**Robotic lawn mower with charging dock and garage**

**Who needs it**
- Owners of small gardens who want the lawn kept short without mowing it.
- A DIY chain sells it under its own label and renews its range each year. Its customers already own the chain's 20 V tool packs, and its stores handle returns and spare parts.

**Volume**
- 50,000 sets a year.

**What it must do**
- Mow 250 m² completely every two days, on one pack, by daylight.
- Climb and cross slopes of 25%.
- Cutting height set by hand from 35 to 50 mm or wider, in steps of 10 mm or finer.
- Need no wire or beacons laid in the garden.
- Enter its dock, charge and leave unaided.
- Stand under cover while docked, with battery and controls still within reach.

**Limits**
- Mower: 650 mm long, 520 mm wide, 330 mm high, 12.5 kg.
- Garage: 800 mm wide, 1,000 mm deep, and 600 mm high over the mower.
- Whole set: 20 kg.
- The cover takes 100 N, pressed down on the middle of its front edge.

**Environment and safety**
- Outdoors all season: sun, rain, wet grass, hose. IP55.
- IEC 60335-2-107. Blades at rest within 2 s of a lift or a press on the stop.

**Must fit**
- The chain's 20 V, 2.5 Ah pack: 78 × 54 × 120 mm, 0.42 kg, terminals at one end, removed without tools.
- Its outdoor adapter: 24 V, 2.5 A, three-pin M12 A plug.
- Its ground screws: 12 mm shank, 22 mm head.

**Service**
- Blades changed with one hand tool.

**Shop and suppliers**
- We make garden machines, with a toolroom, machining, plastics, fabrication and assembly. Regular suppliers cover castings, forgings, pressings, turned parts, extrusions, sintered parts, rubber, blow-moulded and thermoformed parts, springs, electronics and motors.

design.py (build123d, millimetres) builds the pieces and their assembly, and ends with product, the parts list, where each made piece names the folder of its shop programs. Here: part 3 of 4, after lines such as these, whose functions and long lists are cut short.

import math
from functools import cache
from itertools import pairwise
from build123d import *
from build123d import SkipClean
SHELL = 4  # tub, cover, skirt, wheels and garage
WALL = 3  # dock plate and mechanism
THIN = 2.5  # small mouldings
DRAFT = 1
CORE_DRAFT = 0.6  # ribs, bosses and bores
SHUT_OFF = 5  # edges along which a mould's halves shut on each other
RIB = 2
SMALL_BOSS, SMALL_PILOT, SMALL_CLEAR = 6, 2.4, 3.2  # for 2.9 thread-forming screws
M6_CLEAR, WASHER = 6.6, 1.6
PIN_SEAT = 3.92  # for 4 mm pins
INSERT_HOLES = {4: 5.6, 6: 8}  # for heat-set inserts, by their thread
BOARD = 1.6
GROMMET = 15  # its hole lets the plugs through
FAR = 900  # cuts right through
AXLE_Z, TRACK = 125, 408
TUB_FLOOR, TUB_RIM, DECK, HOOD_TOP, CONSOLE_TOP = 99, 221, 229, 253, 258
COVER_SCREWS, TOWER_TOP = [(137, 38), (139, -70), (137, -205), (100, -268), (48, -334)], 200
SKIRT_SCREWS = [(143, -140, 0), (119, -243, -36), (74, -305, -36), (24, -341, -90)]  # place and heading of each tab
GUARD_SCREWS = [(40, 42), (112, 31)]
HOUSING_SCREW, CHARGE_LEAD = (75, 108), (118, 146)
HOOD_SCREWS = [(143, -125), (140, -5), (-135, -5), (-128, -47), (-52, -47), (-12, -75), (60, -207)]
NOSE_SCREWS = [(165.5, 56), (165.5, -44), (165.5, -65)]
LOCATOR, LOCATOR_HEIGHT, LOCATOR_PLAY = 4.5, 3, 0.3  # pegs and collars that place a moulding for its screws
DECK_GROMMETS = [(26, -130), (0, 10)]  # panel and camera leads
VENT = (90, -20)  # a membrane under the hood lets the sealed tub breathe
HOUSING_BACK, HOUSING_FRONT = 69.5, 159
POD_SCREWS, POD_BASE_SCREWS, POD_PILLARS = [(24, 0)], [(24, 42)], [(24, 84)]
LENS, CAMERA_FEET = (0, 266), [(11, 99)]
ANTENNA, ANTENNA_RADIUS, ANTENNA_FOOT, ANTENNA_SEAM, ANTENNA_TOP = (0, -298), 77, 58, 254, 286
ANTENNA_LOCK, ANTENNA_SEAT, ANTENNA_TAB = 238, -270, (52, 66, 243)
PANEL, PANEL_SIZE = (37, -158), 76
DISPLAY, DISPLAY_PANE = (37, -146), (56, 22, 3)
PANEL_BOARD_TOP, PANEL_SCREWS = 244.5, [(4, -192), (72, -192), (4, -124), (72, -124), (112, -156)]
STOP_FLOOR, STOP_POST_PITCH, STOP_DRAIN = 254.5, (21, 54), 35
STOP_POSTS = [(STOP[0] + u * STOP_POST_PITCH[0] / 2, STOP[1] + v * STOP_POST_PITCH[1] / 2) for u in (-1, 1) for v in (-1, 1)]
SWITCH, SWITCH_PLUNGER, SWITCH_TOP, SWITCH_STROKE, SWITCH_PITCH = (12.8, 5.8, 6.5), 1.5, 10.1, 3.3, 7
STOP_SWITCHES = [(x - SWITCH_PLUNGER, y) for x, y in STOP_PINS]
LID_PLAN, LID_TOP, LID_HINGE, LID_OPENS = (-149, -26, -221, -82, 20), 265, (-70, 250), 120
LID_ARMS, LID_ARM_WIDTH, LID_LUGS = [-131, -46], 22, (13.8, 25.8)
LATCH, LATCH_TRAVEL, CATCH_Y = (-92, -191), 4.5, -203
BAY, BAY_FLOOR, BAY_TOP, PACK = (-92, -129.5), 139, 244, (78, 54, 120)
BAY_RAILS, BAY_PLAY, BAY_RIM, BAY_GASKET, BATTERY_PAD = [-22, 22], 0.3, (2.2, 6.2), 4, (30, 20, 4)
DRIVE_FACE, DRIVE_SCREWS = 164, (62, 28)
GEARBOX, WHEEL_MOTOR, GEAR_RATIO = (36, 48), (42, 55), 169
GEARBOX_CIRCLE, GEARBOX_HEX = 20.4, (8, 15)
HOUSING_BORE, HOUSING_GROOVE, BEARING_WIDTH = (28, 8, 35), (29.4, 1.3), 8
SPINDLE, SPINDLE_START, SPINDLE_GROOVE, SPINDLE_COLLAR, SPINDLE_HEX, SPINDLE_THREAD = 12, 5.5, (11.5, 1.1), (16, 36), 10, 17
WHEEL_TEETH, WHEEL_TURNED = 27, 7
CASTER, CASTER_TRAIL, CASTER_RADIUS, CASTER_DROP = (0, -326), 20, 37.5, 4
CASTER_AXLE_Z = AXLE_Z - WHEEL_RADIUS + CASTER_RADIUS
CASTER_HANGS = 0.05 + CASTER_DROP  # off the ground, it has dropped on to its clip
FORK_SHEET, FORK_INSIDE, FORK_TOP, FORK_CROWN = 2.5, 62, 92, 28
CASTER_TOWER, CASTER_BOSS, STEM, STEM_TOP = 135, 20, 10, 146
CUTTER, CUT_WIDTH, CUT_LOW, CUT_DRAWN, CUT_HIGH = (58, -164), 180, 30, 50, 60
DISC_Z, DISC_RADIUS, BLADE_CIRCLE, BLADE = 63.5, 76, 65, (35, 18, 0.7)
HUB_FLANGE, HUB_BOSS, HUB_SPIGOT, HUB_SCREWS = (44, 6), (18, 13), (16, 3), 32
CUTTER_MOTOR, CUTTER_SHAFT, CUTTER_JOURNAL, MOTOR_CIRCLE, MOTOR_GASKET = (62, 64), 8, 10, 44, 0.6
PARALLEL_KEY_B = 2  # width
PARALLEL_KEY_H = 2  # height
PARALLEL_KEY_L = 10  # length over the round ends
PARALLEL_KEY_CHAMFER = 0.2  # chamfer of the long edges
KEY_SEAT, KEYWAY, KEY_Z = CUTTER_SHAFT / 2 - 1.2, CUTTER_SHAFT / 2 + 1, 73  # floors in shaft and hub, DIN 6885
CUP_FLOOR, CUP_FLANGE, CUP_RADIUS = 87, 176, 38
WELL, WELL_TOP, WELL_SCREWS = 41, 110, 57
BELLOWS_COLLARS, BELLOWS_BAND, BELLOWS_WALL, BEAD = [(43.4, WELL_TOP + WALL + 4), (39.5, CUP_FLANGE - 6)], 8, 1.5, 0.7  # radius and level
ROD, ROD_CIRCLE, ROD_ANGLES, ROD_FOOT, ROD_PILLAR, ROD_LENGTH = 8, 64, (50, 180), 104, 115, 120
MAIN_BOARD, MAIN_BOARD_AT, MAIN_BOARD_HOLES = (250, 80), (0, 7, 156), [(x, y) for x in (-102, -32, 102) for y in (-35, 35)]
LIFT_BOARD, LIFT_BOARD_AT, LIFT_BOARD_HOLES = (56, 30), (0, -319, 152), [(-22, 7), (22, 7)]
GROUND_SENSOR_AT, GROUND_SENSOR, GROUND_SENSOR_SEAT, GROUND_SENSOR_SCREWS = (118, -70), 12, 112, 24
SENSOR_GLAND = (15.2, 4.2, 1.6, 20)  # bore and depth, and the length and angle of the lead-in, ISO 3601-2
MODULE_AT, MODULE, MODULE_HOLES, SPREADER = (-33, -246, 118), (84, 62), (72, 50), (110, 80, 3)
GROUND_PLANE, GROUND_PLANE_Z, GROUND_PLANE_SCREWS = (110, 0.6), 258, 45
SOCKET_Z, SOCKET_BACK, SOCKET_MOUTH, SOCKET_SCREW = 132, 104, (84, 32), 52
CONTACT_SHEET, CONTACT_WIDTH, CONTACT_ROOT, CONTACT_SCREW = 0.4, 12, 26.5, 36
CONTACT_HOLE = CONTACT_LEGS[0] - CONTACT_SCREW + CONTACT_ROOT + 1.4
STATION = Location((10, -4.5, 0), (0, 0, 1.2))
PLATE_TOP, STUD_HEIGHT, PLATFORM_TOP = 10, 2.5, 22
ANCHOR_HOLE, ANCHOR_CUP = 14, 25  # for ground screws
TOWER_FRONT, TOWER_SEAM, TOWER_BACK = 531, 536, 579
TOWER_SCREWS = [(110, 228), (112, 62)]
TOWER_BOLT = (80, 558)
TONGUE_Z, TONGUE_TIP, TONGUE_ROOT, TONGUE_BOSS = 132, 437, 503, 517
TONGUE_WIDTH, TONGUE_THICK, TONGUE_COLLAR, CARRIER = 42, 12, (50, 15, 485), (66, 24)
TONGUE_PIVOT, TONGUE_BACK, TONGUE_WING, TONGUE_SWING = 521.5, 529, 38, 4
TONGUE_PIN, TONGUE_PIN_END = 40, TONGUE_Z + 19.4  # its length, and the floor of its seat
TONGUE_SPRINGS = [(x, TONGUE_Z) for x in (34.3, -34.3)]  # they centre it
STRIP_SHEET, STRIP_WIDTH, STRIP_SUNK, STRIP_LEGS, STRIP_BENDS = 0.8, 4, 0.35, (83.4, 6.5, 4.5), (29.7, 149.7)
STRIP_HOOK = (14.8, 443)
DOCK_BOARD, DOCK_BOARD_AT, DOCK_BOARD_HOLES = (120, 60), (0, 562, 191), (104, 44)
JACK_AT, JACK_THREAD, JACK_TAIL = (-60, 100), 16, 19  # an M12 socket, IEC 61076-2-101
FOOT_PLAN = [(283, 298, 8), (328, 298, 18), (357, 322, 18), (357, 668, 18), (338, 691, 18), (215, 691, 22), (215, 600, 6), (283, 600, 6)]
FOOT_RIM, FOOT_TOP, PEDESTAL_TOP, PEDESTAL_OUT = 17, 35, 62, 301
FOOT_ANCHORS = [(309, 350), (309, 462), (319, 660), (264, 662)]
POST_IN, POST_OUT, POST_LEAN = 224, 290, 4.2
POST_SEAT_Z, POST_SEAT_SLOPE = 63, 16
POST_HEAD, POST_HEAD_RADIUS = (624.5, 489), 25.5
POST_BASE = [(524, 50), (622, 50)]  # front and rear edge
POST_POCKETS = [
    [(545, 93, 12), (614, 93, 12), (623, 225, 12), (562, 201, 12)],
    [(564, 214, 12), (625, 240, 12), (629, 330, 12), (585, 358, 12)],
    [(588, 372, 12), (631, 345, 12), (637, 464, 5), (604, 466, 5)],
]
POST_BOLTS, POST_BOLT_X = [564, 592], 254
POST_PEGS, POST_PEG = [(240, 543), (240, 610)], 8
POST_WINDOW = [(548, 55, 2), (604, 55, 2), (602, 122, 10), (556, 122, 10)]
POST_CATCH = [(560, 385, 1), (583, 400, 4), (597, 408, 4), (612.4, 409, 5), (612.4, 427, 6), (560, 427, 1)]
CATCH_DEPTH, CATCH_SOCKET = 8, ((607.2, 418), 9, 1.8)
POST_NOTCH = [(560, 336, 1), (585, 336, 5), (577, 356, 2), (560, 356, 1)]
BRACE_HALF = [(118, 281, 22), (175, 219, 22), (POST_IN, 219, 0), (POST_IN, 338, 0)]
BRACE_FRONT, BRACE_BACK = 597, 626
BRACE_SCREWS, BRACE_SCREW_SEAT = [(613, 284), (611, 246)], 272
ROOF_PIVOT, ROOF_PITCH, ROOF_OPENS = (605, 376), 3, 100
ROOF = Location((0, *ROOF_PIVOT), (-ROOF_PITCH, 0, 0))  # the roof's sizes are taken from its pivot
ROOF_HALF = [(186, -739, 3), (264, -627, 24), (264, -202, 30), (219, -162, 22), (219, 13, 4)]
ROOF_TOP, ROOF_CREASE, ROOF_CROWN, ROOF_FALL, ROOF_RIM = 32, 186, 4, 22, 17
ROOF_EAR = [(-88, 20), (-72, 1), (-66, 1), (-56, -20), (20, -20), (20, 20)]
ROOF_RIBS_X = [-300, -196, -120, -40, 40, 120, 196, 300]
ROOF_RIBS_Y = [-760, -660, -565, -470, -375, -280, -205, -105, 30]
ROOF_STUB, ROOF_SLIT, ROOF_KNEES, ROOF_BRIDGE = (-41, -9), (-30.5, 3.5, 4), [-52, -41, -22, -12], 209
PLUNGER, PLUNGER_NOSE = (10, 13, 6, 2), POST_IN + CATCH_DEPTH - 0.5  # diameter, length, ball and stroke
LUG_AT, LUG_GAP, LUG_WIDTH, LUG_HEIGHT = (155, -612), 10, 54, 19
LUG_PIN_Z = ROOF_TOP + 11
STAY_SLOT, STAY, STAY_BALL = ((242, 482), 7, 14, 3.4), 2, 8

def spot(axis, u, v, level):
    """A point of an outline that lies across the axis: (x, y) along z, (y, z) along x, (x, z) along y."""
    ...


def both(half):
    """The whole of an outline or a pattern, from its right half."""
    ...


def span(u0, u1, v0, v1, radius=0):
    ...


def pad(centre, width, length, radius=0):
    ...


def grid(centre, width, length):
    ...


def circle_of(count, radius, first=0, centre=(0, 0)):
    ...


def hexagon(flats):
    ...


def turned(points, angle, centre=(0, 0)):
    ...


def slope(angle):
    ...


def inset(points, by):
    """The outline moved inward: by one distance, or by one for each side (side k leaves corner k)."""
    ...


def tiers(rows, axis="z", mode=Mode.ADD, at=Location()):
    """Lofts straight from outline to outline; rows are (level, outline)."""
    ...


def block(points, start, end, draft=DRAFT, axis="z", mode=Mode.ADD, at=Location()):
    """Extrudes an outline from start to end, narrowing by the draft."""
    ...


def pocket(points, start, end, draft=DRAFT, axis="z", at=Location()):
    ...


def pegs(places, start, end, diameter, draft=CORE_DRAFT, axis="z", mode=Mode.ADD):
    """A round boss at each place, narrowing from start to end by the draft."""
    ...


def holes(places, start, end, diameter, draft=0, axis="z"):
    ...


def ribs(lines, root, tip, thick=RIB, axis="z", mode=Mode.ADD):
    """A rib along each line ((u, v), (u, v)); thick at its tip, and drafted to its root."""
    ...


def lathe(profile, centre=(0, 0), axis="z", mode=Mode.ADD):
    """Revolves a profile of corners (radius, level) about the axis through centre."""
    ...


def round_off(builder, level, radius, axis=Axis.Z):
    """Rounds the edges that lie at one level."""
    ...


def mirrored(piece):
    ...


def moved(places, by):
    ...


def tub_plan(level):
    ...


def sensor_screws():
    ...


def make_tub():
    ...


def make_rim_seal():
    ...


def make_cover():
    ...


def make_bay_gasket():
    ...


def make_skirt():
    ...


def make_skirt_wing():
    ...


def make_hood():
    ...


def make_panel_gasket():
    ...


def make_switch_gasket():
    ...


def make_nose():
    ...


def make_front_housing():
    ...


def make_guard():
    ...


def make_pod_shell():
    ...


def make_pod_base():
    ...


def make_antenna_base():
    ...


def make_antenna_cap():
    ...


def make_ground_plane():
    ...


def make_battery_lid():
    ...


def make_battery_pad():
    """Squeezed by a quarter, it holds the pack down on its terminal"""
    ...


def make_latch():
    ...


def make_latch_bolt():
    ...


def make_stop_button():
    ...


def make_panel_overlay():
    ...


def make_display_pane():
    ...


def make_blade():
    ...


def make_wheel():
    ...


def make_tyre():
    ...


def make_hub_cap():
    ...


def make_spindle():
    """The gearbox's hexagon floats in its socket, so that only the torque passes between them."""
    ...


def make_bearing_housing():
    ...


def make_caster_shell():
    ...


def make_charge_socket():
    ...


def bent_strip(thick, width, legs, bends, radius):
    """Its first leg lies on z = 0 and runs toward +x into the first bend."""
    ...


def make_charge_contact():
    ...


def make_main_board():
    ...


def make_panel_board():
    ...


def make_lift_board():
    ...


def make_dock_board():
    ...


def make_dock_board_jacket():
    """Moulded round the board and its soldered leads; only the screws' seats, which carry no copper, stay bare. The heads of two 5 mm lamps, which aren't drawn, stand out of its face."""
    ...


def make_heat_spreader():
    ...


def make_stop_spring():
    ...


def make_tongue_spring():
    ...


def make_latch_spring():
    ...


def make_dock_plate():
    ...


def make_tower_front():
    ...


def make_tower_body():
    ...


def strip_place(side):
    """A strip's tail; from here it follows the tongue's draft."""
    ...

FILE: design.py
def make_tongue():
    """Its carrier swings on a pin, so that it finds the mower's socket."""
    middle, (width, height, neck), shoulder = (0, TONGUE_Z), TONGUE_COLLAR, TONGUE_TIP + 12
    carrier, collar, blade = pad(middle, *CARRIER, 0.8), pad(middle, width, height, 2.5), pad(middle, TONGUE_WIDTH, TONGUE_THICK, 2.5)
    rounded = both([(CARRIER[0] / 2 - 0.4, TONGUE_ROOT, 8), (CARRIER[0] / 2 + 0.6, TONGUE_BACK + 5, 0)])
    with BuildPart() as room:
        block(inset(carrier, THIN), TONGUE_BACK, TONGUE_ROOT + THIN, CORE_DRAFT, "y")
        block(inset(rounded, THIN), TONGUE_Z - 20, TONGUE_Z + 20, 0, mode=Mode.INTERSECT)
        block(inset(collar, THIN), TONGUE_ROOT + THIN, neck + THIN, CORE_DRAFT, "y")
        block(inset(blade, THIN + 0.2), neck + THIN, shoulder + 2, CORE_DRAFT, "y")
        block(pad(middle, 22, 5.4, 0.5), shoulder + 2, TONGUE_TIP + THIN, 4, "y")
    with BuildPart() as tongue:
        block(carrier, TONGUE_BACK, TONGUE_ROOT, CORE_DRAFT, "y")
        block(rounded, TONGUE_Z - 20, TONGUE_Z + 20, 0, mode=Mode.INTERSECT)
        block(pad(middle, 2 * TONGUE_WING, CARRIER[1] + 3, 2), TONGUE_BACK, TONGUE_BACK - 2, 3, "y")
        pegs(TONGUE_SPRINGS, TONGUE_BACK, TONGUE_BACK + 4, 5, 8, "y")
        block(collar, TONGUE_ROOT, neck, CORE_DRAFT, "y")
        waist = inset(blade, (TONGUE_ROOT - shoulder) * slope(CORE_DRAFT))
        tiers([(TONGUE_ROOT, blade), (shoulder, waist), (TONGUE_TIP, inset(waist, [1.5, 7, 1.5, 7]))], "y")
        tiers([(neck, pad(middle, 32, TONGUE_THICK + 1.2, 0.5)), (shoulder + 1, pad(middle, 31, TONGUE_THICK + 0.4, 0.5)), (TONGUE_TIP + 4, pad(middle, 20, TONGUE_THICK - 1.8, 0.5))], "y")
        add(room.part, mode=Mode.SUBTRACT)
        holes([(0, TONGUE_PIVOT)], TONGUE_Z - 20, TONGUE_Z + 20, 4.2)
        for side in (1, -1):
            edge = CARRIER[1] / 2
            ribs([((side * 18, TONGUE_Z + up * (edge - 1.1)), (side * 18, TONGUE_Z + up * (edge + 1))) for up in (1, -1)], TONGUE_ROOT, TONGUE_BOSS - 1, 1.5, "y", Mode.SUBTRACT)
            # groove, slot and hook's seat of a strip
            x = TONGUE_WIDTH / 2 - STRIP_SUNK - (TONGUE_ROOT - neck) * slope(CORE_DRAFT)
            pocket(pad((side * (x + 1), TONGUE_Z), 2, STRIP_WIDTH + 0.2), neck, shoulder - 3, -CORE_DRAFT, "y")
            pocket(pad((side * (x + 0.45), TONGUE_Z), 1.2, STRIP_WIDTH + 0.4), neck, neck + THIN, -DRAFT, "y")
            pocket(pad((side * STRIP_HOOK[0], TONGUE_Z), STRIP_SHEET + 0.2, STRIP_WIDTH + 0.2), STRIP_HOOK[1] + STRIP_LEGS[2] + 0.5, TONGUE_TIP, -CORE_DRAFT, "y")
            pocket(pad((side * (STRIP_HOOK[0] + 1.3), TONGUE_Z), 3.9, STRIP_WIDTH + 0.5), STRIP_HOOK[1], TONGUE_TIP, -CORE_DRAFT, "y")
    return tongue.part


def make_tongue_strip():
    """It lies in a groove; its nose is bent round the tongue's shoulder and hooks into it, and its tail passes the collar."""
    return bent_strip(STRIP_SHEET, STRIP_WIDTH, STRIP_LEGS, STRIP_BENDS, STRIP_SHEET)


# Garage


def post_seat(drop=0):
    """The slanted plane on which a post stands."""
    return Location((POST_IN, 0, POST_SEAT_Z), (0, -POST_SEAT_SLOPE, 0)) * Pos(0, 0, -drop)


def post_face(depth=0):
    """A post's leaning outer face, for outlines in y and z."""
    return Location((POST_OUT - depth, 0, 82), (0, -POST_LEAN, 0)) * Pos(0, 0, -82)


def foot_form(wall):
    """One slope runs down its outer side, from the post to the rim."""
    edge, flank = FOOT_PLAN[2][0], (FOOT_PLAN[2][0] - PEDESTAL_OUT) / (PEDESTAL_TOP - FOOT_RIM)
    outside = [(edge + 20 * flank, FOOT_RIM - 20, 0), (PEDESTAL_OUT - 20 * flank, PEDESTAL_TOP + 20, 0), (400, 100, 0), (400, FOOT_RIM - 20, 0)]
    with BuildPart() as wedge:
        block(inset(span(222, 305, 525, 625, 4), wall), PEDESTAL_TOP - wall - 1, 84, 2)
        pocket(inset([outside[0], (POST_OUT + 1, PEDESTAL_TOP + (PEDESTAL_OUT - POST_OUT - 1) / flank, 9), (POST_OUT, 100, 0), *outside[2:]], -wall), 500, 650, 0, "y")
        pocket(span(-FAR, FAR, 0, FAR), 0, 100, 0, at=post_seat(wall))
    with BuildPart() as pedestal:
        block(inset(span(200, edge - 1, 515, 650, 10), wall), -wall, PEDESTAL_TOP - wall, 4)
        pocket(inset(outside, -wall), 250, 750, 0, "y")
        if not wall:
            top = pedestal.faces().filter_by(lambda f: f.normal_at().Z > 0.5)
            fillet(top.edges().filter_by(lambda e: e.center().Z > FOOT_TOP and abs(e.center().X - PEDESTAL_OUT) > 0.1), 3)
    with BuildPart() as form:
        block(inset(FOOT_PLAN, wall), -wall, FOOT_TOP - wall, 2)
        if not wall:
            round_off(form, FOOT_TOP, 2.5)
        add(pedestal.part)
        pocket(inset(outside, -wall), 250, 750, 0, "y")
        add(wedge.part)
    return form.part


def make_foot_right():
    with BuildPart() as room:
        add(foot_form(SHELL))
        ribs([((270, y), (360, y)) for y in (388, 424, 500)] + [((195, 580), (360, 580))], 90, -SHELL - 1, RIB, mode=Mode.SUBTRACT)
        holes(FOOT_ANCHORS, FOOT_TOP, -SHELL - 1, ANCHOR_CUP + 2 * THIN, DRAFT)
    with BuildPart() as foot:
        add(foot_form(0))
        add(room.part, mode=Mode.SUBTRACT)
        holes(FOOT_ANCHORS, FOOT_TOP + 8, SHELL, ANCHOR_CUP, DRAFT)
        holes(FOOT_ANCHORS, -1, SHELL + 1, ANCHOR_HOLE)
        holes([(POST_BOLT_X + 0.4, y) for y in POST_BOLTS], 50, 90, 7.6)
        seat = POST_SEAT_Z + (POST_PEGS[0][0] - POST_IN) * slope(POST_SEAT_SLOPE)
        for x, y in POST_PEGS:
            lathe([(0, seat - 2), (POST_PEG / 2, seat - 2), (POST_PEG / 2 - 0.08, seat + 4.5), (POST_PEG / 2 - 1, seat + 6), (0, seat + 6)], (x, y))
        holes(POST_PEGS, seat + 3.5, seat - 8, POST_PEG - 4, -DRAFT)
    return foot.part


def make_foot_left():
    return mirrored(make_foot_right())


def post_outline():
    """A post from the side: two straight edges that run into the round head."""
    (y, z), edges = POST_HEAD, []
    for base, side in zip(POST_BASE, (-1, 1)):
        lean = math.atan2(y - base[0], z - base[1]) + side * math.asin((POST_HEAD_RADIUS + 0.3) / math.dist(base, POST_HEAD))
        edges.append((base[0] + (z + POST_HEAD_RADIUS - base[1]) * math.tan(lean), z + POST_HEAD_RADIUS, POST_HEAD_RADIUS - 1))
    return [(*POST_BASE[0], 0), (*POST_BASE[1], 0), edges[1], edges[0]]


def stay_seat(side):
    """Where a stay's washer lies, on the inside of the post's front wall."""
    (x, z), ((y0, z0, _), *_, (y1, z1, _)) = STAY_SLOT[0], post_outline()
    lean = math.atan2(y1 - y0, z1 - z0)
    y = y0 + (z - z0) * math.tan(lean) + (SHELL + (x - POST_IN) * slope(DRAFT)) / math.cos(lean)
    inward = Vector(-side * slope(DRAFT), math.cos(lean), -math.sin(lean))
    return Location(Plane((side * x, y, z), x_dir=inward.cross(Vector(0, 0, 1)), z_dir=inward))


def post_form(wall):
    with BuildPart() as form:
        block(inset(post_outline(), wall), POST_IN + SHELL - wall, POST_OUT + 10, axis="x")
        pocket(span(0, FAR, -50, FAR), 0, 100, 0, "x", post_face(wall))
        if not wall:
            fillet(form.faces().filter_by(lambda f: f.normal_at().X > 0.9).edges(), 2.5)
        pocket(span(-FAR, FAR, 0, FAR), 0, -100, 0, at=post_seat(-wall))
        for recess in POST_POCKETS:
            pocket(inset(recess, -wall * 0.7), 1, -4, 20, "x", post_face(wall))
    return form.part


def make_post_right():
    seam, seat, between = POST_IN + SHELL, turned(span(-8.5, 46.5, -8.5, 8.5, 8), 87, BRACE_SCREWS[1]), sum(POST_BOLTS) / 2
    with BuildPart() as room:
        add(post_form(SHELL))
        block(turned(span(9.5, 28.5, -5, 5, 3), 87, BRACE_SCREWS[1]), BRACE_SCREW_SEAT - 9, BRACE_SCREW_SEAT, 3, "x")
        ribs([((570, 445), (670, 445)), ((540, 340), (660, 340)), ((520, 170), (660, 170)), ((between, 50), (between, 118))], POST_OUT, seam + 1.5, RIB, "x", Mode.SUBTRACT)
        holes(BRACE_SCREWS, seam, POST_OUT, 12, -CORE_DRAFT, "x")
    with BuildPart() as post:
        add(post_form(0))
        block(seat, BRACE_SCREW_SEAT - 3, BRACE_SCREW_SEAT + WALL, 3, "x")
        add(room.part, mode=Mode.SUBTRACT)
        holes(BRACE_SCREWS, seam, POST_OUT, 7.6, CORE_DRAFT, "x")
        holes(BRACE_SCREWS, BRACE_SCREW_SEAT, POST_OUT, 12.6, -DRAFT, "x")
        with BuildPart(mode=Mode.PRIVATE) as ring:
            lathe([(14.5, 1), (15, -0.7), (16, -0.7), (16.5, 1)], POST_HEAD, "x")
        add(post_face() * ring.part, mode=Mode.SUBTRACT)
        pocket(inset(POST_CATCH, -THIN - 0.5), POST_IN + 1, POST_IN + CATCH_DEPTH + THIN, SHUT_OFF, "x")
        pocket(pad(*STAY_SLOT), 580, 612, 0, "y")
        mouth = pad((0, 0), *STAY_SLOT[1:])
        tiers([(-SHELL - 0.5, inset(mouth, -2.1)), (1.8 - SHELL, inset(mouth, 0.2))], mode=Mode.SUBTRACT, at=stay_seat(1))
        holes([(POST_BOLT_X - 0.4, y) for y in POST_BOLTS], 50, 90, 7.6)
        holes(POST_PEGS, 50, 78, POST_PEG + LOCATOR_PLAY)
    return post.part


def make_post_left():
    return mirrored(make_post_right())


def make_post_panel_right():
    side, seam = post_outline(), POST_IN + SHELL
    with BuildPart() as catch:
        block(inset(POST_CATCH, -THIN - 0.3), POST_IN + 1, POST_IN + CATCH_DEPTH + THIN, SHUT_OFF, "x")
        block(side, seam, POST_OUT, axis="x", mode=Mode.INTERSECT)
    floor, (socket, mouth, depth) = POST_IN + CATCH_DEPTH, CATCH_SOCKET
    with BuildPart() as ramp:  # leads the roof's ball on to the groove's floor
        block(inset(POST_CATCH, 0.3), floor, floor + 1.3, axis="x")
        tiers([(floor, inset(side, 5)), (floor + 1.3, inset(side, -0.1))], "x", Mode.SUBTRACT)
    with BuildPart() as panel:
        tiers([(seam, side), (POST_IN + 1.5, inset(side, 0.1)), (POST_IN, inset(side, 1.6))], "x")
        pocket(span(-FAR, FAR, 0, FAR), 0, -100, 0, at=post_seat())
        add(catch.part)
        pocket(POST_CATCH, POST_IN, floor, axis="x")
        add(ramp.part, mode=Mode.SUBTRACT)
        pegs([socket], floor + THIN, floor + THIN + depth, mouth + 3, 30, "x")
        holes([socket], floor, floor + depth, mouth, 45, "x")  # the ball drops in here, and holds the open roof on its stop
        pocket(POST_NOTCH, POST_IN, POST_IN + 2, 10, "x")
        pocket(POST_WINDOW, POST_IN, seam, axis="x")
        pocket([(603, 449, 4), (640, 449, 4), (643, 507, 16), (609, 507, 16)], POST_IN, seam, axis="x")
        ribs([((545, 126), (620, 126)), ((598, 439), (640, 439))], seam, seam + 6, axis="x")  # they locate it in the post
        pegs([ROOF_PIVOT], POST_IN + 13, seam, 16, -DRAFT, "x")
        holes([ROOF_PIVOT], POST_IN, POST_OUT, INSERT_HOLES[6], axis="x")
        holes(BRACE_SCREWS, POST_IN, seam, M6_CLEAR, axis="x")
    return panel.part


def make_post_panel_left():
    return mirrored(make_post_panel_right())


def make_brace():
    plan = both(BRACE_HALF)
    sides = [0.6, 0.6, 0, 0.6, 0, 0.6, 0.6, 0.6]  # the ends are flat: slides form them
    with BuildPart() as room:
        block(inset(plan, SHELL), BRACE_BACK + 1, BRACE_FRONT + SHELL, CORE_DRAFT, "y")
        ribs([((x, 220), (x, 350)) for x in (-190, -110, -37, 37, 110, 190)], BRACE_FRONT, BRACE_BACK - 3, RIB, "y", Mode.SUBTRACT)
    with BuildPart() as brace:
        tiers([(BRACE_BACK, plan), (BRACE_FRONT, inset(plan, sides))], "y")
        round_off(brace, BRACE_FRONT, 2, Axis.Y)
        add(room.part, mode=Mode.SUBTRACT)
        for side in (1, -1):
            holes(BRACE_SCREWS, side * (POST_IN + 1), side * (POST_IN - 6), M6_CLEAR, axis="x")
    return brace.part


def under_roof(drop):
    """All that lies under the roof's top, lowered by drop."""
    top, edge = ROOF_TOP - drop, 300
    section = both([(edge, -100), (edge, top - (edge - ROOF_CREASE) * slope(ROOF_FALL)), (ROOF_CREASE, top, 12), (0, top + ROOF_CROWN, 3000)])
    with BuildPart() as space:
        block(section, -FAR, 100, 0, "y")
    return space.part


def lug_form(x, wall):
    """A stay's lug: two ears with a saddle between them."""
    base, top = inset(pad((x, LUG_AT[1]), LUG_WIDTH, 32, 10), wall), ROOF_TOP + LUG_HEIGHT
    with BuildPart() as lug:
        shoulder = inset(base, [9.5 - wall / 2, 7 - wall / 2] * 2)
        tiers([(ROOF_TOP - 3 - wall, base), (top - 1.5 - wall, shoulder), (top - wall, inset(shoulder, 1.6))])
        pocket(pad((x, LUG_AT[1]), LUG_GAP + 2 * wall, 60), LUG_PIN_Z - 6 - wall, top + 1, -6)
    return lug.part


def make_roof():
    plan, bottom = both(ROOF_HALF), -ROOF_RIM - 2
    lugs, (slit, slit_width, slit_top) = [LUG_AT[0], -LUG_AT[0]], ROOF_SLIT
    with BuildPart() as web:
        block(inset(plan, 1.5), bottom, ROOF_TOP + 5, 2)
        add(under_roof(SHELL - 1), mode=Mode.INTERSECT)
        add(under_roof(ROOF_RIM - 2), mode=Mode.SUBTRACT)
        bays = [span(x0 + 0.9, x1 - 0.9, y0 + 0.9, y1 - 0.9) for x0, x1 in pairwise(ROOF_RIBS_X) for y0, y1 in pairwise(ROOF_RIBS_Y)]
        add([block(bay, bottom, ROOF_TOP + 5, CORE_DRAFT, mode=Mode.PRIVATE) for bay in bays], mode=Mode.SUBTRACT)
    with BuildPart() as room:
        block(inset(plan, SHELL), bottom, ROOF_TOP + 5, 2)
        add(under_roof(SHELL), mode=Mode.INTERSECT)
    with BuildPart() as knees:  # they stiffen the ears, and a bridge carries the stub's load past the slit
        across = [((side * ROOF_RIBS_X[-2], y), (side * 216.5, y)) for side in (1, -1) for y in ROOF_KNEES]
        ribs(across + [((side * ROOF_BRIDGE, ROOF_KNEES[0]), (side * ROOF_BRIDGE, ROOF_KNEES[-1])) for side in (1, -1)], ROOF_TOP, 1 - ROOF_RIM, THIN)
        add(under_roof(SHELL - 1), mode=Mode.INTERSECT)
    with BuildPart() as ears:
        block(ROOF_EAR, -230, 230, 0, "x")
        pocket(span(-203, 203, -100, 30), 20, -20, -SHUT_OFF)
    with BuildPart() as below:
        add(under_roof(ROOF_RIM))
        add(ears.part, mode=Mode.SUBTRACT)
    with BuildPart() as roof:
        block(plan, bottom, ROOF_TOP + 5, 2)
        add(under_roof(0), mode=Mode.INTERSECT)
        add([lug_form(x, 0) for x in lugs])
        add([room.part, below.part], mode=Mode.SUBTRACT)
        for side in (1, -1):
            pegs([(0, 0)], side * 217, side * (POST_IN - 1.2), 14, DRAFT, "x")
            holes([(0, 0)], side * 210, side * POST_IN, 8.2, axis="x")
            pegs([ROOF_STUB], side * 217, side * (POST_IN + CATCH_DEPTH - 1.5), 14, DRAFT, "x")
            holes([ROOF_STUB], side * 240, side * (PLUNGER_NOSE - PLUNGER[1]), PLUNGER[0] - 0.08, axis="x")
            pocket([(slit - slit_width / 2 - 0.3, bottom - 2), (slit + slit_width / 2 + 0.3, bottom - 2), (slit + slit_width / 2, slit_top, 1.7), (slit - slit_width / 2, slit_top, 1.7)], side * 212, side * 222, 0, "x")
        add([lug_form(x, THIN) for x in lugs], mode=Mode.SUBTRACT)
        for side in (1, -1):
            holes([(LUG_AT[1], LUG_PIN_Z)], side * 125, side * 185, PIN_SEAT, axis="x")
        add([web.part, knees.part])
    return roof.part


# Bought parts, to their standards' and makers' sizes


def screw(d, length, head, height, drive=0):
    """A pan or button head screw with a cross recess, or with a hexagon socket of that size."""
    with BuildPart() as part:
        lathe([(0, -length), (d * 0.38, -length), (d / 2, d * 0.12 - length), (d / 2, 0), (head / 2, 0), (head / 2, height * 0.45), (head * 0.3, height), (0, height)])
        if drive:
            pocket(hexagon(drive), height, height * 0.3, 0)
        else:
            pocket(pad((0, 0), head * 0.55, d * 0.22), height, height * 0.4, 0)
            pocket(pad((0, 0), d * 0.22, head * 0.55), height, height * 0.4, 0)
    return part.part


def cap_screw(d, length, head, height, drive, shoulder=None):
    """A socket cap screw; with shoulder (diameter, length), its origin is the shoulder's end."""
    r, up = (shoulder[0] / 2, shoulder[1]) if shoulder else (d / 2, 0)
    neck = [(r, 0), (r, up)] if shoulder else []
    with BuildPart() as part:
        lathe([(0, -length), (d * 0.4, -length), (d / 2, d * 0.1 - length), (d / 2, 0), *neck, (head / 2, up), (head / 2, up + height - 0.5), (head / 2 - 0.5, up + height), (0, up + height)])
        pocket(hexagon(drive), up + height, up + height * 0.45, 0)
    return part.part


def sleeve(bore, outside, start, end):
    with BuildPart() as part:
        lathe(span(bore / 2, outside / 2, start, end))
    return part.part


def dowel(d, length):
    with BuildPart() as part:
        lathe([(0, 0), (d * 0.4, 0), (d / 2, d * 0.1), (d / 2, length - d * 0.1), (d * 0.4, length), (0, length)])
    return part.part


def disc_of(d, height):
    with BuildPart() as part:
        pegs([(0, 0)], 0, height, d, 0)
    return part.part


def ball(d):
    with BuildPart() as part:
        Sphere(d / 2)
    return part.part


def circlip(groove, width, thick, gap):
    """Sprung into its groove; its width is negative in a bore."""
    with BuildPart() as part:
        lathe(span(*sorted((groove / 2, groove / 2 + width)), 0, thick))
        pocket(span(-gap / 2, gap / 2, -groove, 0), 0, thick, 0)
    return part.part


def make_parallel_key_key():
    with BuildPart() as key:
        with BuildSketch():
            SlotOverall(PARALLEL_KEY_L, PARALLEL_KEY_B)
        extrude(amount=PARALLEL_KEY_H)
        chamfer(key.faces().sort_by(Axis.Z)[0].edges() + key.faces().sort_by(Axis.Z)[-1].edges(), PARALLEL_KEY_CHAMFER)
    return key.part


def nut(d, flats, height, collar=0):
    """With a collar, a nut with a nylon ring."""
    with BuildPart() as part:
        block(hexagon(flats), 0, height, 0)
        if collar:
            pegs([(0, 0)], height, height + collar, 0.94 * flats, 20)
        holes([(0, 0)], 0, height + collar, d)
    return part.part


def e_clip(groove, outside, thick):
    with BuildPart() as part:
        lathe(span(groove / 2, outside / 2, 0, thick))
        pocket([(0, -groove * 0.4), (outside, -groove * 0.45), (outside, groove * 0.45), (0, groove * 0.4)], 0, thick, 0)
    return part.part


def o_ring(bore, cord):
    with BuildPart() as part:
        Torus((bore + cord) / 2, cord / 2)
    return part.part


def bush(bore, length, flange):
    """A flanged plain bush; the flange stands on z = 0 and the sleeve hangs below."""
    with BuildPart() as part:
        lathe([(bore / 2 + 0.03, 1 - length), (bore / 2 + 1.04, 1 - length), (bore / 2 + 1.04, 0), (flange / 2, 0), (flange / 2, 1), (bore / 2 + 0.03, 1)])
    return part.part


def shaft_seal(bore, outside):
    r, far = bore / 2 - 0.25, outside / 2 + 0.1  # as sold: lip and jacket both press
    with BuildPart() as part:
        lathe([(r + 0.8, 0), (far, 0), (far, 7), (far - 1.5, 7), (far - 1.5, 1.6), (r + 2.2, 1.6), (r + 2, 6), (r + 0.6, 6), (r, 5), (r, 4.4)])
    return part.part


def grommet(bore, places=((0, 0),)):
    """Slit to its bores, for a 4 mm wall."""
    r = GROMMET / 2
    with BuildPart() as part:
        lathe([(0, -2), (r - 0.4, -2), (r + 1.4, -0.6), (r + 1.4, 0), (r + 0.6, 0), (r + 0.6, SHELL), (r + 2.5, SHELL), (r + 2.5, SHELL + 2), (0, SHELL + 2)])
        holes(places, -2, SHELL + 2, bore)
    return part.part


def end_cap(bore, depth, wall):
    with BuildPart() as part:
        lathe([(bore / 2, 0), (bore / 2 + wall, 0), (bore / 2 + wall, depth + wall, wall), (0, depth + wall), (0, depth), (bore / 2, depth)])
    return part.part


def make_gearbox_case():
    """Three planetary stages; its face lies on z = 0."""
    d, length = GEARBOX
    with BuildPart() as case:
        lathe([(5.05, 0), (d / 2, 0), (d / 2, -length), (4, -length), (4, 3 - length), (d / 2 - 3, 3 - length), (d / 2 - 3, -8), (5.05, -8)])
        holes(circle_of(3, GEARBOX_CIRCLE / 2), 0, -7, 3)
    return case.part


def make_gearbox_output():
    carrier, (flats, end) = GEARBOX[0] / 2 - 3.5, GEARBOX_HEX
    with BuildPart() as output:
        lathe([(0, 6 - GEARBOX[1]), (carrier, 6 - GEARBOX[1]), (carrier, -8.1), (5, -8.1), (5, 3), (0, 3)])
        tiers([(3, hexagon(flats)), (end - 1, hexagon(flats)), (end, hexagon(flats - 1.6))])
    return output.part


def make_wheel_motor_stator():
    r, face = WHEEL_MOTOR[0] / 2, -GEARBOX[1]
    end = face - WHEEL_MOTOR[1]
    with BuildPart() as stator:
        lathe([(2.6, face), (r, face), (r, end + 1), (r - 1, end), (0, end), (0, end + 3), (2.6, end + 3), (2.6, end + 10), (10.5, end + 10), (10.5, face - 8), (2.6, face - 8)])
    return stator.part


def make_wheel_motor_rotor():
    face = -GEARBOX[1]
    end = face - WHEEL_MOTOR[1]
    with BuildPart() as rotor:
        lathe([(0, end + 3.5), (2.55, end + 3.5), (2.55, end + 10.1), (10, end + 10.1), (10, face - 8.1), (2.55, face - 8.1), (2.55, face + 5.5), (0, face + 5.5)])
    return rotor.part


def make_cutter_motor_stator():
    r, length, bore = CUTTER_MOTOR[0] / 2, CUTTER_MOTOR[1], CUTTER_JOURNAL / 2 + 0.05
    with BuildPart() as stator:
        lathe([(bore, 0), (r, 0), (r, length - 2), (r - 2, length), (0, length), (0, length - 2), (bore, length - 2), (bore, length - 10), (15.5, length - 10), (15.5, 11), (bore, 11)])
        holes(circle_of(6, MOTOR_CIRCLE / 2), 0, 10, 4)
    return stator.part


def make_cutter_motor_rotor():
    """The hub is drawn against its shaft's shoulder by a screw in its end."""
    r, journal, length, face = CUTTER_SHAFT / 2, CUTTER_JOURNAL / 2, CUTTER_MOTOR[1], CUP_FLOOR + WALL
    end, shoulder = DISC_Z + 0.5 - face, DISC_Z + WALL + HUB_BOSS[1] - face
    with BuildPart() as rotor:
        shaft = [(0, end), (r - 0.5, end), (r, end + 0.5), (r, shoulder), (journal - 0.1, shoulder), (journal, shoulder + 0.5)]
        lathe([*shaft, (journal, 11.1), (15, 11.1), (15, length - 10.1), (journal, length - 10.1), (journal, length - 2.5), (0, length - 2.5)])
        pocket(pad((0, KEY_Z - face), PARALLEL_KEY_B, PARALLEL_KEY_L + 0.2, PARALLEL_KEY_B / 2 - 0.01), KEY_SEAT, r + 1, 0, "x")
        holes([(0, 0)], end, end + 11, 4)
    return rotor.part


def make_bellows():
    """Its two bands clamp the collars on the ring and the motor cup."""
    (foot, low), (neck, high), half = *BELLOWS_COLLARS, BELLOWS_BAND / 2
    start, pitch = low + half + 3, (high - low - 2 * half - 6) / 10
    folds = [(48.6 if k % 2 else WELL, start + k * pitch) for k in range(1, 10)]
    inner = [(foot, low - half), (foot, low + half), (foot + BEAD + 0.3, low + half + 0.3), (foot + BEAD + 0.3, start), *folds]
    inner += [(neck + BEAD + 0.3, high - half - 3), (neck + BEAD + 0.3, high - half - 0.3), (neck, high - half), (neck, high + half)]
    with BuildPart() as boot:
        lathe([*inner, *[(r + BELLOWS_WALL, z) for r, z in reversed(inner)]])
        for radius, level in BELLOWS_COLLARS:
            band = radius + BELLOWS_WALL
            lathe(span(band, band + 0.8, level - 2.5, level + 2.5))
            block(span(-3, 3, -band - 4.5, -band - 0.5), level - 2.5, level + 2.5, 0)
    return boot.part


def make_ground_sensor():
    """It looks down; its flange lies on z = 0."""
    with BuildPart() as sensor:
        lathe([(0, TUB_FLOOR - GROUND_SENSOR_SEAT), (GROUND_SENSOR / 2 - 0.6, TUB_FLOOR - GROUND_SENSOR_SEAT), (GROUND_SENSOR / 2, TUB_FLOOR - GROUND_SENSOR_SEAT + 1), (GROUND_SENSOR / 2, GROUND_SENSOR), (0, GROUND_SENSOR)])
        block(pad((0, 0), 18, GROUND_SENSOR_SCREWS + 7, 6), 0, WALL, 0)
        holes(circle_of(2, GROUND_SENSOR_SCREWS / 2, 90), 0, WALL, SMALL_CLEAR)
    return sensor.part


def make_battery():
    width, depth, height = PACK
    with BuildPart() as pack:
        block(pad((0, 0), width, depth, 7), 0, height, 0)
        round_off(pack, height, 5)
        round_off(pack, 0, 1.5)
        for x in BAY_RAILS:
            pocket(pad((x, depth / 2), 4, 10.5), 0, 80, 0)
        for x in (-12, 0, 12):
            pocket(pad((x, 0), 0.8, 8.4), 0, 15, 0)  # between its sprung contacts
            pocket(pad((x, 0), 3, 10.6), 0, 3, 20)
    return pack.part


def make_battery_terminal():
    with BuildPart() as terminal:
        block(pad((0, 0), 58, 14, 3), -14, -11, 0)
        block(pad((0, 0), 36, 12, 1), -11, 0, 0)
        for x in (-12, 0, 12):
            block(pad((x, 0), 0.8, 8), 0, 14, 0)
        holes([(-25, 0), (25, 0)], -14, -11, SMALL_CLEAR)
    return terminal.part


def make_camera():
    """Its bracket's foot lies on z = 0, under the lens axis."""
    with BuildPart() as camera:
        block(span(-15, 15, -4, 8, 1), 0, 1.5, 0)
        block(span(-15, 15, 1.5, 30, 1), 5, 11, 0, "y")
        pegs([(0, 16)], 11, 24.5, 14, 0, "y")
        holes(both([(CAMERA_FEET[0][0], 0)]), 0, 1.5, SMALL_CLEAR)
    return camera.part


def make_vision_module():
    with BuildPart() as module:
        block(pad((0, 0), *MODULE, 3), 4, 4 + BOARD, 0)
        pegs(grid((0, 0), *MODULE_HOLES), 0, 4, 6, 0)
        block(pad((0, 0), 32, 32, 1), 0, 4, 0)  # processor, on its gap pad
        block(span(-28, 2, -18, 18, 1), 4 + BOARD, 9, 0)  # satellite receiver and radio, under a can
        for y in (-14, 0, 14):
            block(pad((20, y), 14, 6), 4 + BOARD, 12, 0)
        holes(grid((0, 0), *MODULE_HOLES), 0, 6, SMALL_CLEAR)
    return module.part


def make_patch_antenna():
    with BuildPart() as patch:
        block(pad((0, 0), 50, 50, 5), 0, 8, 0)
        block(pad((0, 0), 38, 38, 4), 8, 14, 0)
    return patch.part


def make_switch_case():
    with BuildPart() as case:
        block(pad((0, 0), *SWITCH[:2]), 0, SWITCH[2], 0)
        holes([(SWITCH_PLUNGER, 0)], SWITCH[2], 1, 1.7)
    return case.part


def make_switch_plunger():
    with BuildPart() as plunger:
        pegs([(SWITCH_PLUNGER, 0)], 1.3 + SWITCH_STROKE, SWITCH_TOP, 1.6, 0)
    return plunger.part


def make_jack():
    """Its flange has a rubber ring, which isn't drawn"""
    r = JACK_THREAD / 2
    with BuildPart() as jack:
        lathe([(0, -JACK_TAIL), (3.5, -JACK_TAIL), (3.5, -15), (r, -15), (r, 0), (10, 0), (10, 3.6), (9.6, 4), (6, 4), (6, -5), (4.2, -5), (4.2, 3.5), (0, 3.5)])
        holes(circle_of(4, 2.75, 45)[1:], 3.5, -5, 1)
    return jack.part


def make_plunger_body():
    """Its nose lies on z = 0."""
    d, length, nose, stroke = PLUNGER
    with BuildPart() as body:
        lathe([(0, -length), (d / 2 - 0.8, -length), (d / 2, 0.8 - length), (d / 2, -0.8), (d / 2 - 0.8, 0), (nose / 2 - 0.08, 0), (nose / 2 - 0.08, -0.2), (nose / 2 + 0.05, -0.5), (nose / 2 + 0.05, 1.5 - length), (0, 1.5 - length)])
    return body.part


def stay_ends(side):
    """A stay runs from the pin in the roof's lug to its ball, which sits in a large washer behind the post's front wall."""
    sunk = WASHER + math.sqrt(STAY_BALL**2 - 6.4**2) / 2
    return (ROOF * Pos(side * LUG_AT[0], LUG_AT[1], LUG_PIN_Z)).position, (stay_seat(side) * Pos(0, 0, sunk)).position


def make_stay():
    """Along y from its eye."""
    length = (stay_ends(1)[1] - stay_ends(1)[0]).length
    with BuildPart() as stay:
        pegs([(0, 0)], -1.5, 1.5, 9, 0, "x")
        pegs([(0, 0)], 3, 16, 4, 0, "y")
        pegs([(0, 0)], 16, length, STAY, 0, "y")
        with Locations((0, length, 0)):
            Sphere(STAY_BALL / 2)
        holes([(0, 0)], -2, 2, 4.46, axis="x")
    return stay.part


# Places

UP, DOWN, RIGHT, LEFT, AHEAD, BEHIND = (0, 0, 1), (0, 0, -1), (1, 0, 0), (-1, 0, 0), (0, 1, 0), (0, -1, 0)
DRIVES = [Location(Plane((side * DRIVE_FACE, 0, AXLE_Z), x_dir=(0, side, 0), z_dir=(side, 0, 0))) for side in (1, -1)]
WHEELS = [drive * Location((0, 0, TRACK / 2 - DRIVE_FACE), (0, 0, 90 + WHEEL_TURNED)) for drive in DRIVES]
CASTER_AXLE = (CASTER[0], CASTER[1] - CASTER_TRAIL, CASTER_AXLE_Z - CASTER_HANGS)
BLADES = [Pos(*CUTTER, DISC_Z) * Rot(0, 0, a) * Pos(BLADE_CIRCLE, 0, 0) for a in (0, 120, 240)]
CONTACTS = [Location(Plane((side * (CONTACT_SCREW + CONTACT_HOLE), SOCKET_BACK - THIN - CONTACT_SHEET, SOCKET_Z), x_dir=(-side, 0, 0), z_dir=AHEAD)) for side in (1, -1)]
STRIPS = [STATION * strip_place(side) for side in (1, -1)]
SPINDLES = [drive * Rot(0, 0, 90 + WHEEL_TURNED) for drive in DRIVES]
DOCK_BOARD_PLACE = STATION * Location(Plane(DOCK_BOARD_AT, x_dir=RIGHT, z_dir=BEHIND))
POST_BOLT_PLACES = [STATION * Location((side * POST_BOLT_X, y, POST_SEAT_Z + (POST_BOLT_X - POST_IN) * slope(POST_SEAT_SLOPE)), (0, -side * POST_SEAT_SLOPE, 0)) for side in (1, -1) for y in POST_BOLTS]
DOCKED = 328  # from where it stands until the tongue is home


def seats(places, level, way):
    """A place for a screw or the like at each point, its z pointing that way."""
    axis = "xyz"[[abs(v) for v in way].index(1)]
    return [Location(Plane(spot(axis, *p[:2], level), z_dir=way)) for p in places]


def sides(places, x, out=1):
    """The same on both sides, pointing outward (or inward)."""
    return seats(places, x, (out, 0, 0)) + seats(places, -x, (-out, 0, 0))


TOWER_HEADS = [STATION * at for at in seats(both([TOWER_BOLT]), PLATFORM_TOP - WALL, DOWN)]
TOWER_NUTS = [STATION * at for at in seats(both([TOWER_BOLT]), PLATFORM_TOP + THIN + 0.35, UP)]
POST_HEADS = [at * Location((0, 0, -SHELL), (180, 0, 0)) for at in POST_BOLT_PLACES]
POST_NUTS = [at * Pos(0, 0, SHELL) for at in POST_BOLT_PLACES]
BRACE_HEADS = [STATION * at for at in sides(BRACE_SCREWS, BRACE_SCREW_SEAT)]

BRACE_NUTS = [STATION * at for at in sides(BRACE_SCREWS, POST_IN - SHELL - 0.24, -1)]


def stay_place(side):
    eye, end = stay_ends(side)
    way = (end - eye).normalized()
    across = way.cross(Vector(UP)).normalized()
    return STATION * Location(Plane(eye, x_dir=across, z_dir=across.cross(way)))


def yard(*point):
    """A point of the dock or garage."""
    return [round(v, 3) for v in (STATION * Pos(*point)).position]


def yard_way(way):
    return [round(v, 5) for v in (STATION * Pos(*way)).position - STATION.position]


def copies(name, count, first=1):
    return [f"{name}-{k}" for k in range(first, first + count)]


def ones(*names):
    return [f"{name}-1" for name in names]


def put(names, way=None, travel=30, **more):
    names = [names] if isinstance(names, str) else names
    return {"put": names, **({"from": list(way), "travel": travel} if way else {}), **more}


def group(name, steps, way=None, travel=30):
    return [{"group": name, "steps": steps}, put("@" + name, way, travel)]


def thread(d, pitch, start, end, male=False):
    return {"male": male, "d": d, "pitch": pitch, "from": list(start), "to": list(end)}


def made(name, material, finish, **more):
    return {name: {"folder": name.lower().replace(" ", "_"), "material": material, "finish": finish, **more}}


def bought(name, what, material=None, finish=None, grams=None, **more):
    return {name: {"bought": what, **{k: v for k, v in dict(material=material, finish=finish, grams=grams).items() if v}, **more}}


def lead(d, colour, *stations):
    return {"d": d, "finish": f"{colour} rubber", "through": [[body, list(point), list(way)] for body, point, way in stations]}


if __name__ == "__main__":
    screw_13, screw_16 = screw(3.9, 13, 7.4, 3.2), screw(3.9, 16, 7.4, 3.2)
    short_screw, small_screw, small_screw_16 = (screw(2.9, length, 5.5, 2.4) for length in (6.5, 9.5, 16))
    m3_8, m4_10, m4_12, m4_8 = screw(3, 8, 5.6, 2.4), screw(4, 10, 8, 3.1), screw(4, 12, 8, 3.1), screw(4, 8, 7.6, 2.2, 2.5)
    m6_16, m6_20, m6_65, m6_nut = screw(6, 16, 10.5, 3.3, 4), screw(6, 20, 10.5, 3.3, 4), cap_screw(6, 65, 10, 6, 5), nut(6, 10, 5.2, 1.8)
    blade_screw, pivot_screw = cap_screw(4, 6, 9, 2.4, 2.5, (5, 1.1)), cap_screw(6, 11, 13, 5.5, 4, (8, 12))
    wheel, tyre, hub_cap, housing = make_wheel(), make_tyre(), make_hub_cap(), make_bearing_housing()
    gearbox, output, spindle, stator, rotor = make_gearbox_case(), make_gearbox_output(), make_spindle(), make_wheel_motor_stator(), make_wheel_motor_rotor()
    shaft_clip, bore_clip = circlip(SPINDLE_GROOVE[0], 1.8, 1, 3.3), circlip(HOUSING_GROOVE[0], -2.9, 1.2, 5.4)
    sensor, sensor_ring, catch_body, catch_ball, tongue_spring = make_ground_sensor(), o_ring(GROUND_SENSOR, 2), make_plunger_body(), ball(PLUNGER[2]), make_tongue_spring()
    inner_ring, outer_ring, wheel_seal, drive_ring = sleeve(SPINDLE, 17.1, 0, BEARING_WIDTH), sleeve(17.2, HOUSING_BORE[0], 0, BEARING_WIDTH), shaft_seal(SPINDLE_COLLAR[0], HOUSING_BORE[0]), o_ring(42, 2)
    caster_shell, caster_bush, guide_bush, deck_grommet = make_caster_shell(), bush(STEM, 10, 18), bush(ROD, 10, 15), grommet(4)
    blade, contact, strip, stay, stop_spring = make_blade(), make_charge_contact(), make_tongue_strip(), make_stay(), make_stop_spring()
    switch, plunger, rod, hinge_pin = make_switch_case(), make_switch_plunger(), dowel(ROD, ROD_LENGTH), dowel(4, 40)
    blade_insert, pivot_insert = sleeve(4, INSERT_HOLES[4], -6, 0), sleeve(6, INSERT_HOLES[6], -10, 0)
    washer, large_washer, stop_washer, on_washer = sleeve(6.4, 12, 0, WASHER), sleeve(6.4, 18, 0, WASHER), sleeve(3.2, 9, 0, 0.8), Pos(0, 0, WASHER)
    under_deck, under_tub, half_fork = DECK - SHELL, TUB_FLOOR - WALL, FORK_INSIDE / 2 + FORK_SHEET
    motor_face, bearings, catches = CUP_FLOOR + WALL, (HOUSING_BORE[1], HOUSING_BORE[1] + BEARING_WIDTH), [STATION * ROOF * at for at in sides([ROOF_STUB], PLUNGER_NOSE)]
    window = Location((0, 123 + (LENS[1] - 252.5) * 0.32, LENS[1]), (-90 - math.degrees(math.atan(0.32)), 0, 0))

    assembly = Compound(children=[
        STATION * make_dock_plate(),  # Dock plate-1
        STATION * make_tower_body(),  # Tower body-1
        STATION * make_tower_front(),  # Tower front-1
        STATION * make_tongue(),  # Tongue-1
        *[at * strip for at in STRIPS],  # Tongue strip
        STATION * Pos(0, TONGUE_PIVOT, TONGUE_PIN_END - TONGUE_PIN) * hinge_pin,  # Tongue pin-1
        *[STATION * at * tongue_spring for at in seats(TONGUE_SPRINGS, TONGUE_BACK, AHEAD)],  # Tongue spring
        DOCK_BOARD_PLACE * make_dock_board(),  # Dock board-1
        DOCK_BOARD_PLACE * make_dock_board_jacket(),  # Dock board jacket-1
        *[STATION * at * small_screw for at in seats(grid(DOCK_BOARD_AT[::2], *DOCK_BOARD_HOLES), DOCK_BOARD_AT[1], AHEAD)],  # Dock board screw
        STATION * seats([JACK_AT], TOWER_BACK, AHEAD)[0] * make_jack(),  # Supply socket-1
        STATION * seats([JACK_AT], TOWER_BACK - THIN, BEHIND)[0] * nut(JACK_THREAD, 19, 3),  # Socket nut-1
        *[STATION * at * screw_16 for at in seats(both(TOWER_SCREWS), TOWER_FRONT + 20 + THIN, AHEAD)],  # Tower screw
        *[at * large_washer for at in TOWER_HEADS + TOWER_NUTS],  # Tower washer
        *[at * on_washer * m6_20 for at in TOWER_HEADS],  # Tower bolt
        *[at * on_washer * m6_nut for at in TOWER_NUTS],  # Tower nut
        STATION * make_foot_right(),  # Foot right-1
        STATION * make_foot_left(),  # Foot left-1
        STATION * make_post_right(),  # Post right-1
        STATION * make_post_left(),  # Post left-1
        STATION * make_post_panel_right(),  # Post panel right-1
        STATION * make_post_panel_left(),  # Post panel left-1
        *[at * large_washer for at in POST_HEADS + POST_NUTS],  # Post washer
        *[at * on_washer * m6_20 for at in POST_HEADS],  # Post bolt
        *[at * on_washer * m6_nut for at in POST_NUTS],  # Post nut
        STATION * make_brace(),  # Brace-1
        *[at * washer for at in BRACE_HEADS],  # Brace washer
        *[at * on_washer * m6_65 for at in BRACE_HEADS],  # Brace screw
        *[at * large_washer for at in BRACE_NUTS],  # Brace nut washer
        *[at * on_washer * m6_nut for at in BRACE_NUTS],  # Brace nut
        STATION * ROOF * make_roof(),  # Roof-1
        *[STATION * at * pivot_insert for at in sides([ROOF_PIVOT], POST_IN, -1)],  # Pivot insert
        *[STATION * at * pivot_screw for at in sides([ROOF_PIVOT], POST_IN, -1)],  # Pivot screw
        *[STATION * ROOF * at * hinge_pin for at in sides([(LUG_AT[1], LUG_PIN_Z)], LUG_AT[0] - 20)],  # Lug pin
        *[at * catch_body for at in catches],  # Catch body
        *[at * Pos(0, 0, PLUNGER[3] - PLUNGER[2] / 2) * catch_ball for at in catches],  # Catch ball
        *[stay_place(side) * stay for side in (1, -1)],  # Stay
        *[STATION * stay_seat(side) * large_washer for side in (1, -1)],  # Stay washer
        Location() * make_tub(),  # Tub-1
        Location() * make_rim_seal(),  # Rim seal-1
        Location() * make_cover(),  # Cover-1
        *[at * screw_16 for at in seats(both(COVER_SCREWS), TOWER_TOP - WALL, DOWN)],  # Cover screw
        *[at * deck_grommet for at in seats(DECK_GROMMETS, under_deck, UP)],  # Deck grommet
        Pos(*ANTENNA, under_deck) * grommet(2.8),  # Antenna grommet-1
        Pos(*VENT, DECK) * disc_of(19, 0.3),  # Vent-1
        Pos(0, 0, BAY_TOP) * make_bay_gasket(),  # Bay gasket-1
        Location((CHARGE_LEAD[0], tub_plan(CHARGE_LEAD[1])[2][1], CHARGE_LEAD[1]), (90 - DRAFT, 0, 0)) * grommet(2.4, both([(2, 0)])),  # Nose grommet-1
        Pos(0, 0, DECK) * make_panel_gasket(),  # Panel gasket-1
        Location() * make_hood(),  # Hood-1
        *[at * screw_13 for at in seats(HOOD_SCREWS, under_deck, DOWN)],  # Hood screw
        Location() * make_nose(),  # Nose-1
        *[at * screw_13 for at in seats(both(NOSE_SCREWS), under_deck, DOWN)],  # Nose screw
        Location() * make_front_housing(),  # Front housing-1
        *[at * screw_13 for at in seats(both([HOUSING_SCREW]), HOUSING_BACK + LOCATOR_HEIGHT + WALL, AHEAD)],  # Housing screw
        Location() * make_charge_socket(),  # Charge socket-1
        *[at * screw_13 for at in seats(both([(SOCKET_SCREW, SOCKET_Z)]), HOUSING_FRONT - SHELL - 12 - THIN, BEHIND)],  # Socket screw
        *[at * contact for at in CONTACTS],  # Charge contact
        *[at * small_screw for at in seats(both([(CONTACT_SCREW, SOCKET_Z)]), SOCKET_BACK - THIN - CONTACT_SHEET, BEHIND)],  # Contact screw
        Location() * make_guard(),  # Guard-1
        *[at * screw_16 for at in seats(both(GUARD_SCREWS), under_tub, DOWN)],  # Guard screw
        Location() * make_skirt(),  # Skirt-1
        Location() * make_skirt_wing(),  # Skirt wing-1
        *[at * screw_16 for at in seats(both(SKIRT_SCREWS), under_tub, DOWN)],  # Skirt screw
        Location() * make_pod_shell(),  # Pod shell-1
        Location() * make_pod_base(),  # Pod base-1
        *[at * screw_13 for at in seats(both(POD_PILLARS), 280 - THIN, DOWN)],  # Pod screw
        *[at * screw_13 for at in seats(both(POD_SCREWS + POD_BASE_SCREWS), under_deck, DOWN)],  # Pod foot screw
        Pos(LENS[0], CAMERA_FEET[0][1], LENS[1] - 16) * make_camera(),  # Camera-1
        *[at * small_screw for at in seats(both(CAMERA_FEET), LENS[1] - 14.5, UP)],  # Camera screw
        window * disc_of(21, 1.2),  # Camera window-1
        Pos(*ANTENNA) * make_antenna_base(),  # Antenna base-1
        seats([(ANTENNA[0], ANTENNA_LOCK)], ANTENNA[1] + 1 - ANTENNA_FOOT, BEHIND)[0] * short_screw,  # Antenna side screw-1
        Pos(*ANTENNA) * make_antenna_cap(),  # Antenna cap-1
        Pos(*ANTENNA, ANTENNA_SEAM + 1.8) * o_ring(139, 3.5),  # Antenna ring-1
        Pos(*ANTENNA, GROUND_PLANE_Z) * make_ground_plane(),  # Ground plane-1
        Pos(*ANTENNA, GROUND_PLANE_Z + GROUND_PLANE[1]) * make_patch_antenna(),  # Patch antenna-1
        *[at * small_screw for at in seats(circle_of(3, GROUND_PLANE_SCREWS, 30, ANTENNA), GROUND_PLANE_Z + GROUND_PLANE[1], UP)],  # Ground plane screw
        *[at * small_screw for at in seats(circle_of(4, 62, 45, ANTENNA), ANTENNA_SEAM - 0.5, DOWN)],  # Cap screw
        *[at * screw_13 for at in seats(circle_of(3, 35, 90, ANTENNA), under_deck, DOWN)],  # Antenna screw
        Location() * make_battery_lid(),  # Battery lid-1
        *[seats([LID_HINGE], x - way * (LID_ARM_WIDTH / 2 + 0.5), (way, 0, 0))[0] * hinge_pin for x, way in zip(LID_ARMS, (1, -1))],  # Lid pin
        Pos(*BAY, LID_TOP - WALL - BATTERY_PAD[2]) * make_battery_pad(),  # Battery pad-1
        Pos(*LATCH, LID_TOP) * make_latch(),  # Latch-1
        Pos(*LATCH, LID_TOP) * make_latch_bolt(),  # Latch bolt-1
        Location((*LATCH, LID_TOP - 8.2), (180, 0, 0)) * small_screw,  # Latch screw-1
        seats([(LATCH[0], LID_TOP - 6)], LATCH[1] + 12.1, AHEAD)[0] * make_latch_spring(),  # Latch spring-1
        Pos(*BAY, BAY_FLOOR) * make_battery(),  # Battery-1
        Pos(*BAY, BAY_FLOOR) * make_battery_terminal(),  # Battery terminal-1
        *[at * small_screw for at in seats([(BAY[0] + x, BAY[1]) for x in (-25, 25)], BAY_FLOOR - 14, DOWN)],  # Terminal screw
        Pos(*PANEL, CONSOLE_TOP - 0.3) * make_panel_overlay(),  # Panel overlay-1
        Pos(*DISPLAY, CONSOLE_TOP - 1.3) * make_display_pane(),  # Display pane-1
        Pos(0, 0, PANEL_BOARD_TOP - BOARD) * make_panel_board(),  # Panel board-1
        *[at * small_screw for at in seats(PANEL_SCREWS, PANEL_BOARD_TOP - BOARD, DOWN)],  # Panel screw
        Location() * make_stop_button(),  # Stop button-1
        *[Pos(*p, STOP_FLOOR) * stop_spring for p in STOP_POSTS],  # Stop spring
        *[at * stop_washer for at in seats(STOP_POSTS, STOP_FLOOR - THIN, DOWN)],  # Stop washer
        *[at * small_screw for at in seats(STOP_POSTS, STOP_FLOOR - THIN - 0.8, DOWN)],  # Stop screw
        *[Pos(*p, PANEL_BOARD_TOP) * switch for p in STOP_SWITCHES],  # Stop switch
        *[Pos(*p, PANEL_BOARD_TOP) * plunger for p in STOP_SWITCHES],  # Switch plunger
        Pos(0, 0, PANEL_BOARD_TOP + SWITCH[2]) * make_switch_gasket(),  # Switch gasket-1
        *[Pos(*p, GROUND_SENSOR_SEAT) * sensor for p in both([GROUND_SENSOR_AT])],  # Ground sensor
        *[Pos(*p, GROUND_SENSOR_SEAT - SENSOR_GLAND[1] + 1.1) * sensor_ring for p in both([GROUND_SENSOR_AT])],  # Sensor ring
        *[at * small_screw for at in seats(sensor_screws(), GROUND_SENSOR_SEAT + WALL, UP)],  # Sensor screw
        Pos(*MAIN_BOARD_AT) * make_main_board(),  # Main board-1
        *[at * small_screw for at in seats(moved(MAIN_BOARD_HOLES, MAIN_BOARD_AT), MAIN_BOARD_AT[2] + BOARD, UP)],  # Main board screw
        Pos(*LIFT_BOARD_AT) * make_lift_board(),  # Lift board-1
        *[at * small_screw for at in seats(moved(LIFT_BOARD_HOLES, LIFT_BOARD_AT), LIFT_BOARD_AT[2] + BOARD, UP)],  # Lift board screw
        Pos(*MODULE_AT) * make_heat_spreader(),  # Heat spreader-1
        Pos(*MODULE_AT) * Pos(0, 0, SPREADER[2]) * make_vision_module(),  # Vision module-1
        *[at * small_screw_16 for at in seats(grid(MODULE_AT, *MODULE_HOLES), MODULE_AT[2] + SPREADER[2] + 4 + BOARD, UP)],  # Module screw
        *[at * gearbox for at in DRIVES],  # Gearbox
        *[at * output for at in SPINDLES],  # Gearbox output
        *[at * spindle for at in SPINDLES],  # Spindle
        *[at * Pos(0, 0, bearings[0] - 1) * shaft_clip for at in SPINDLES],  # Spindle clip
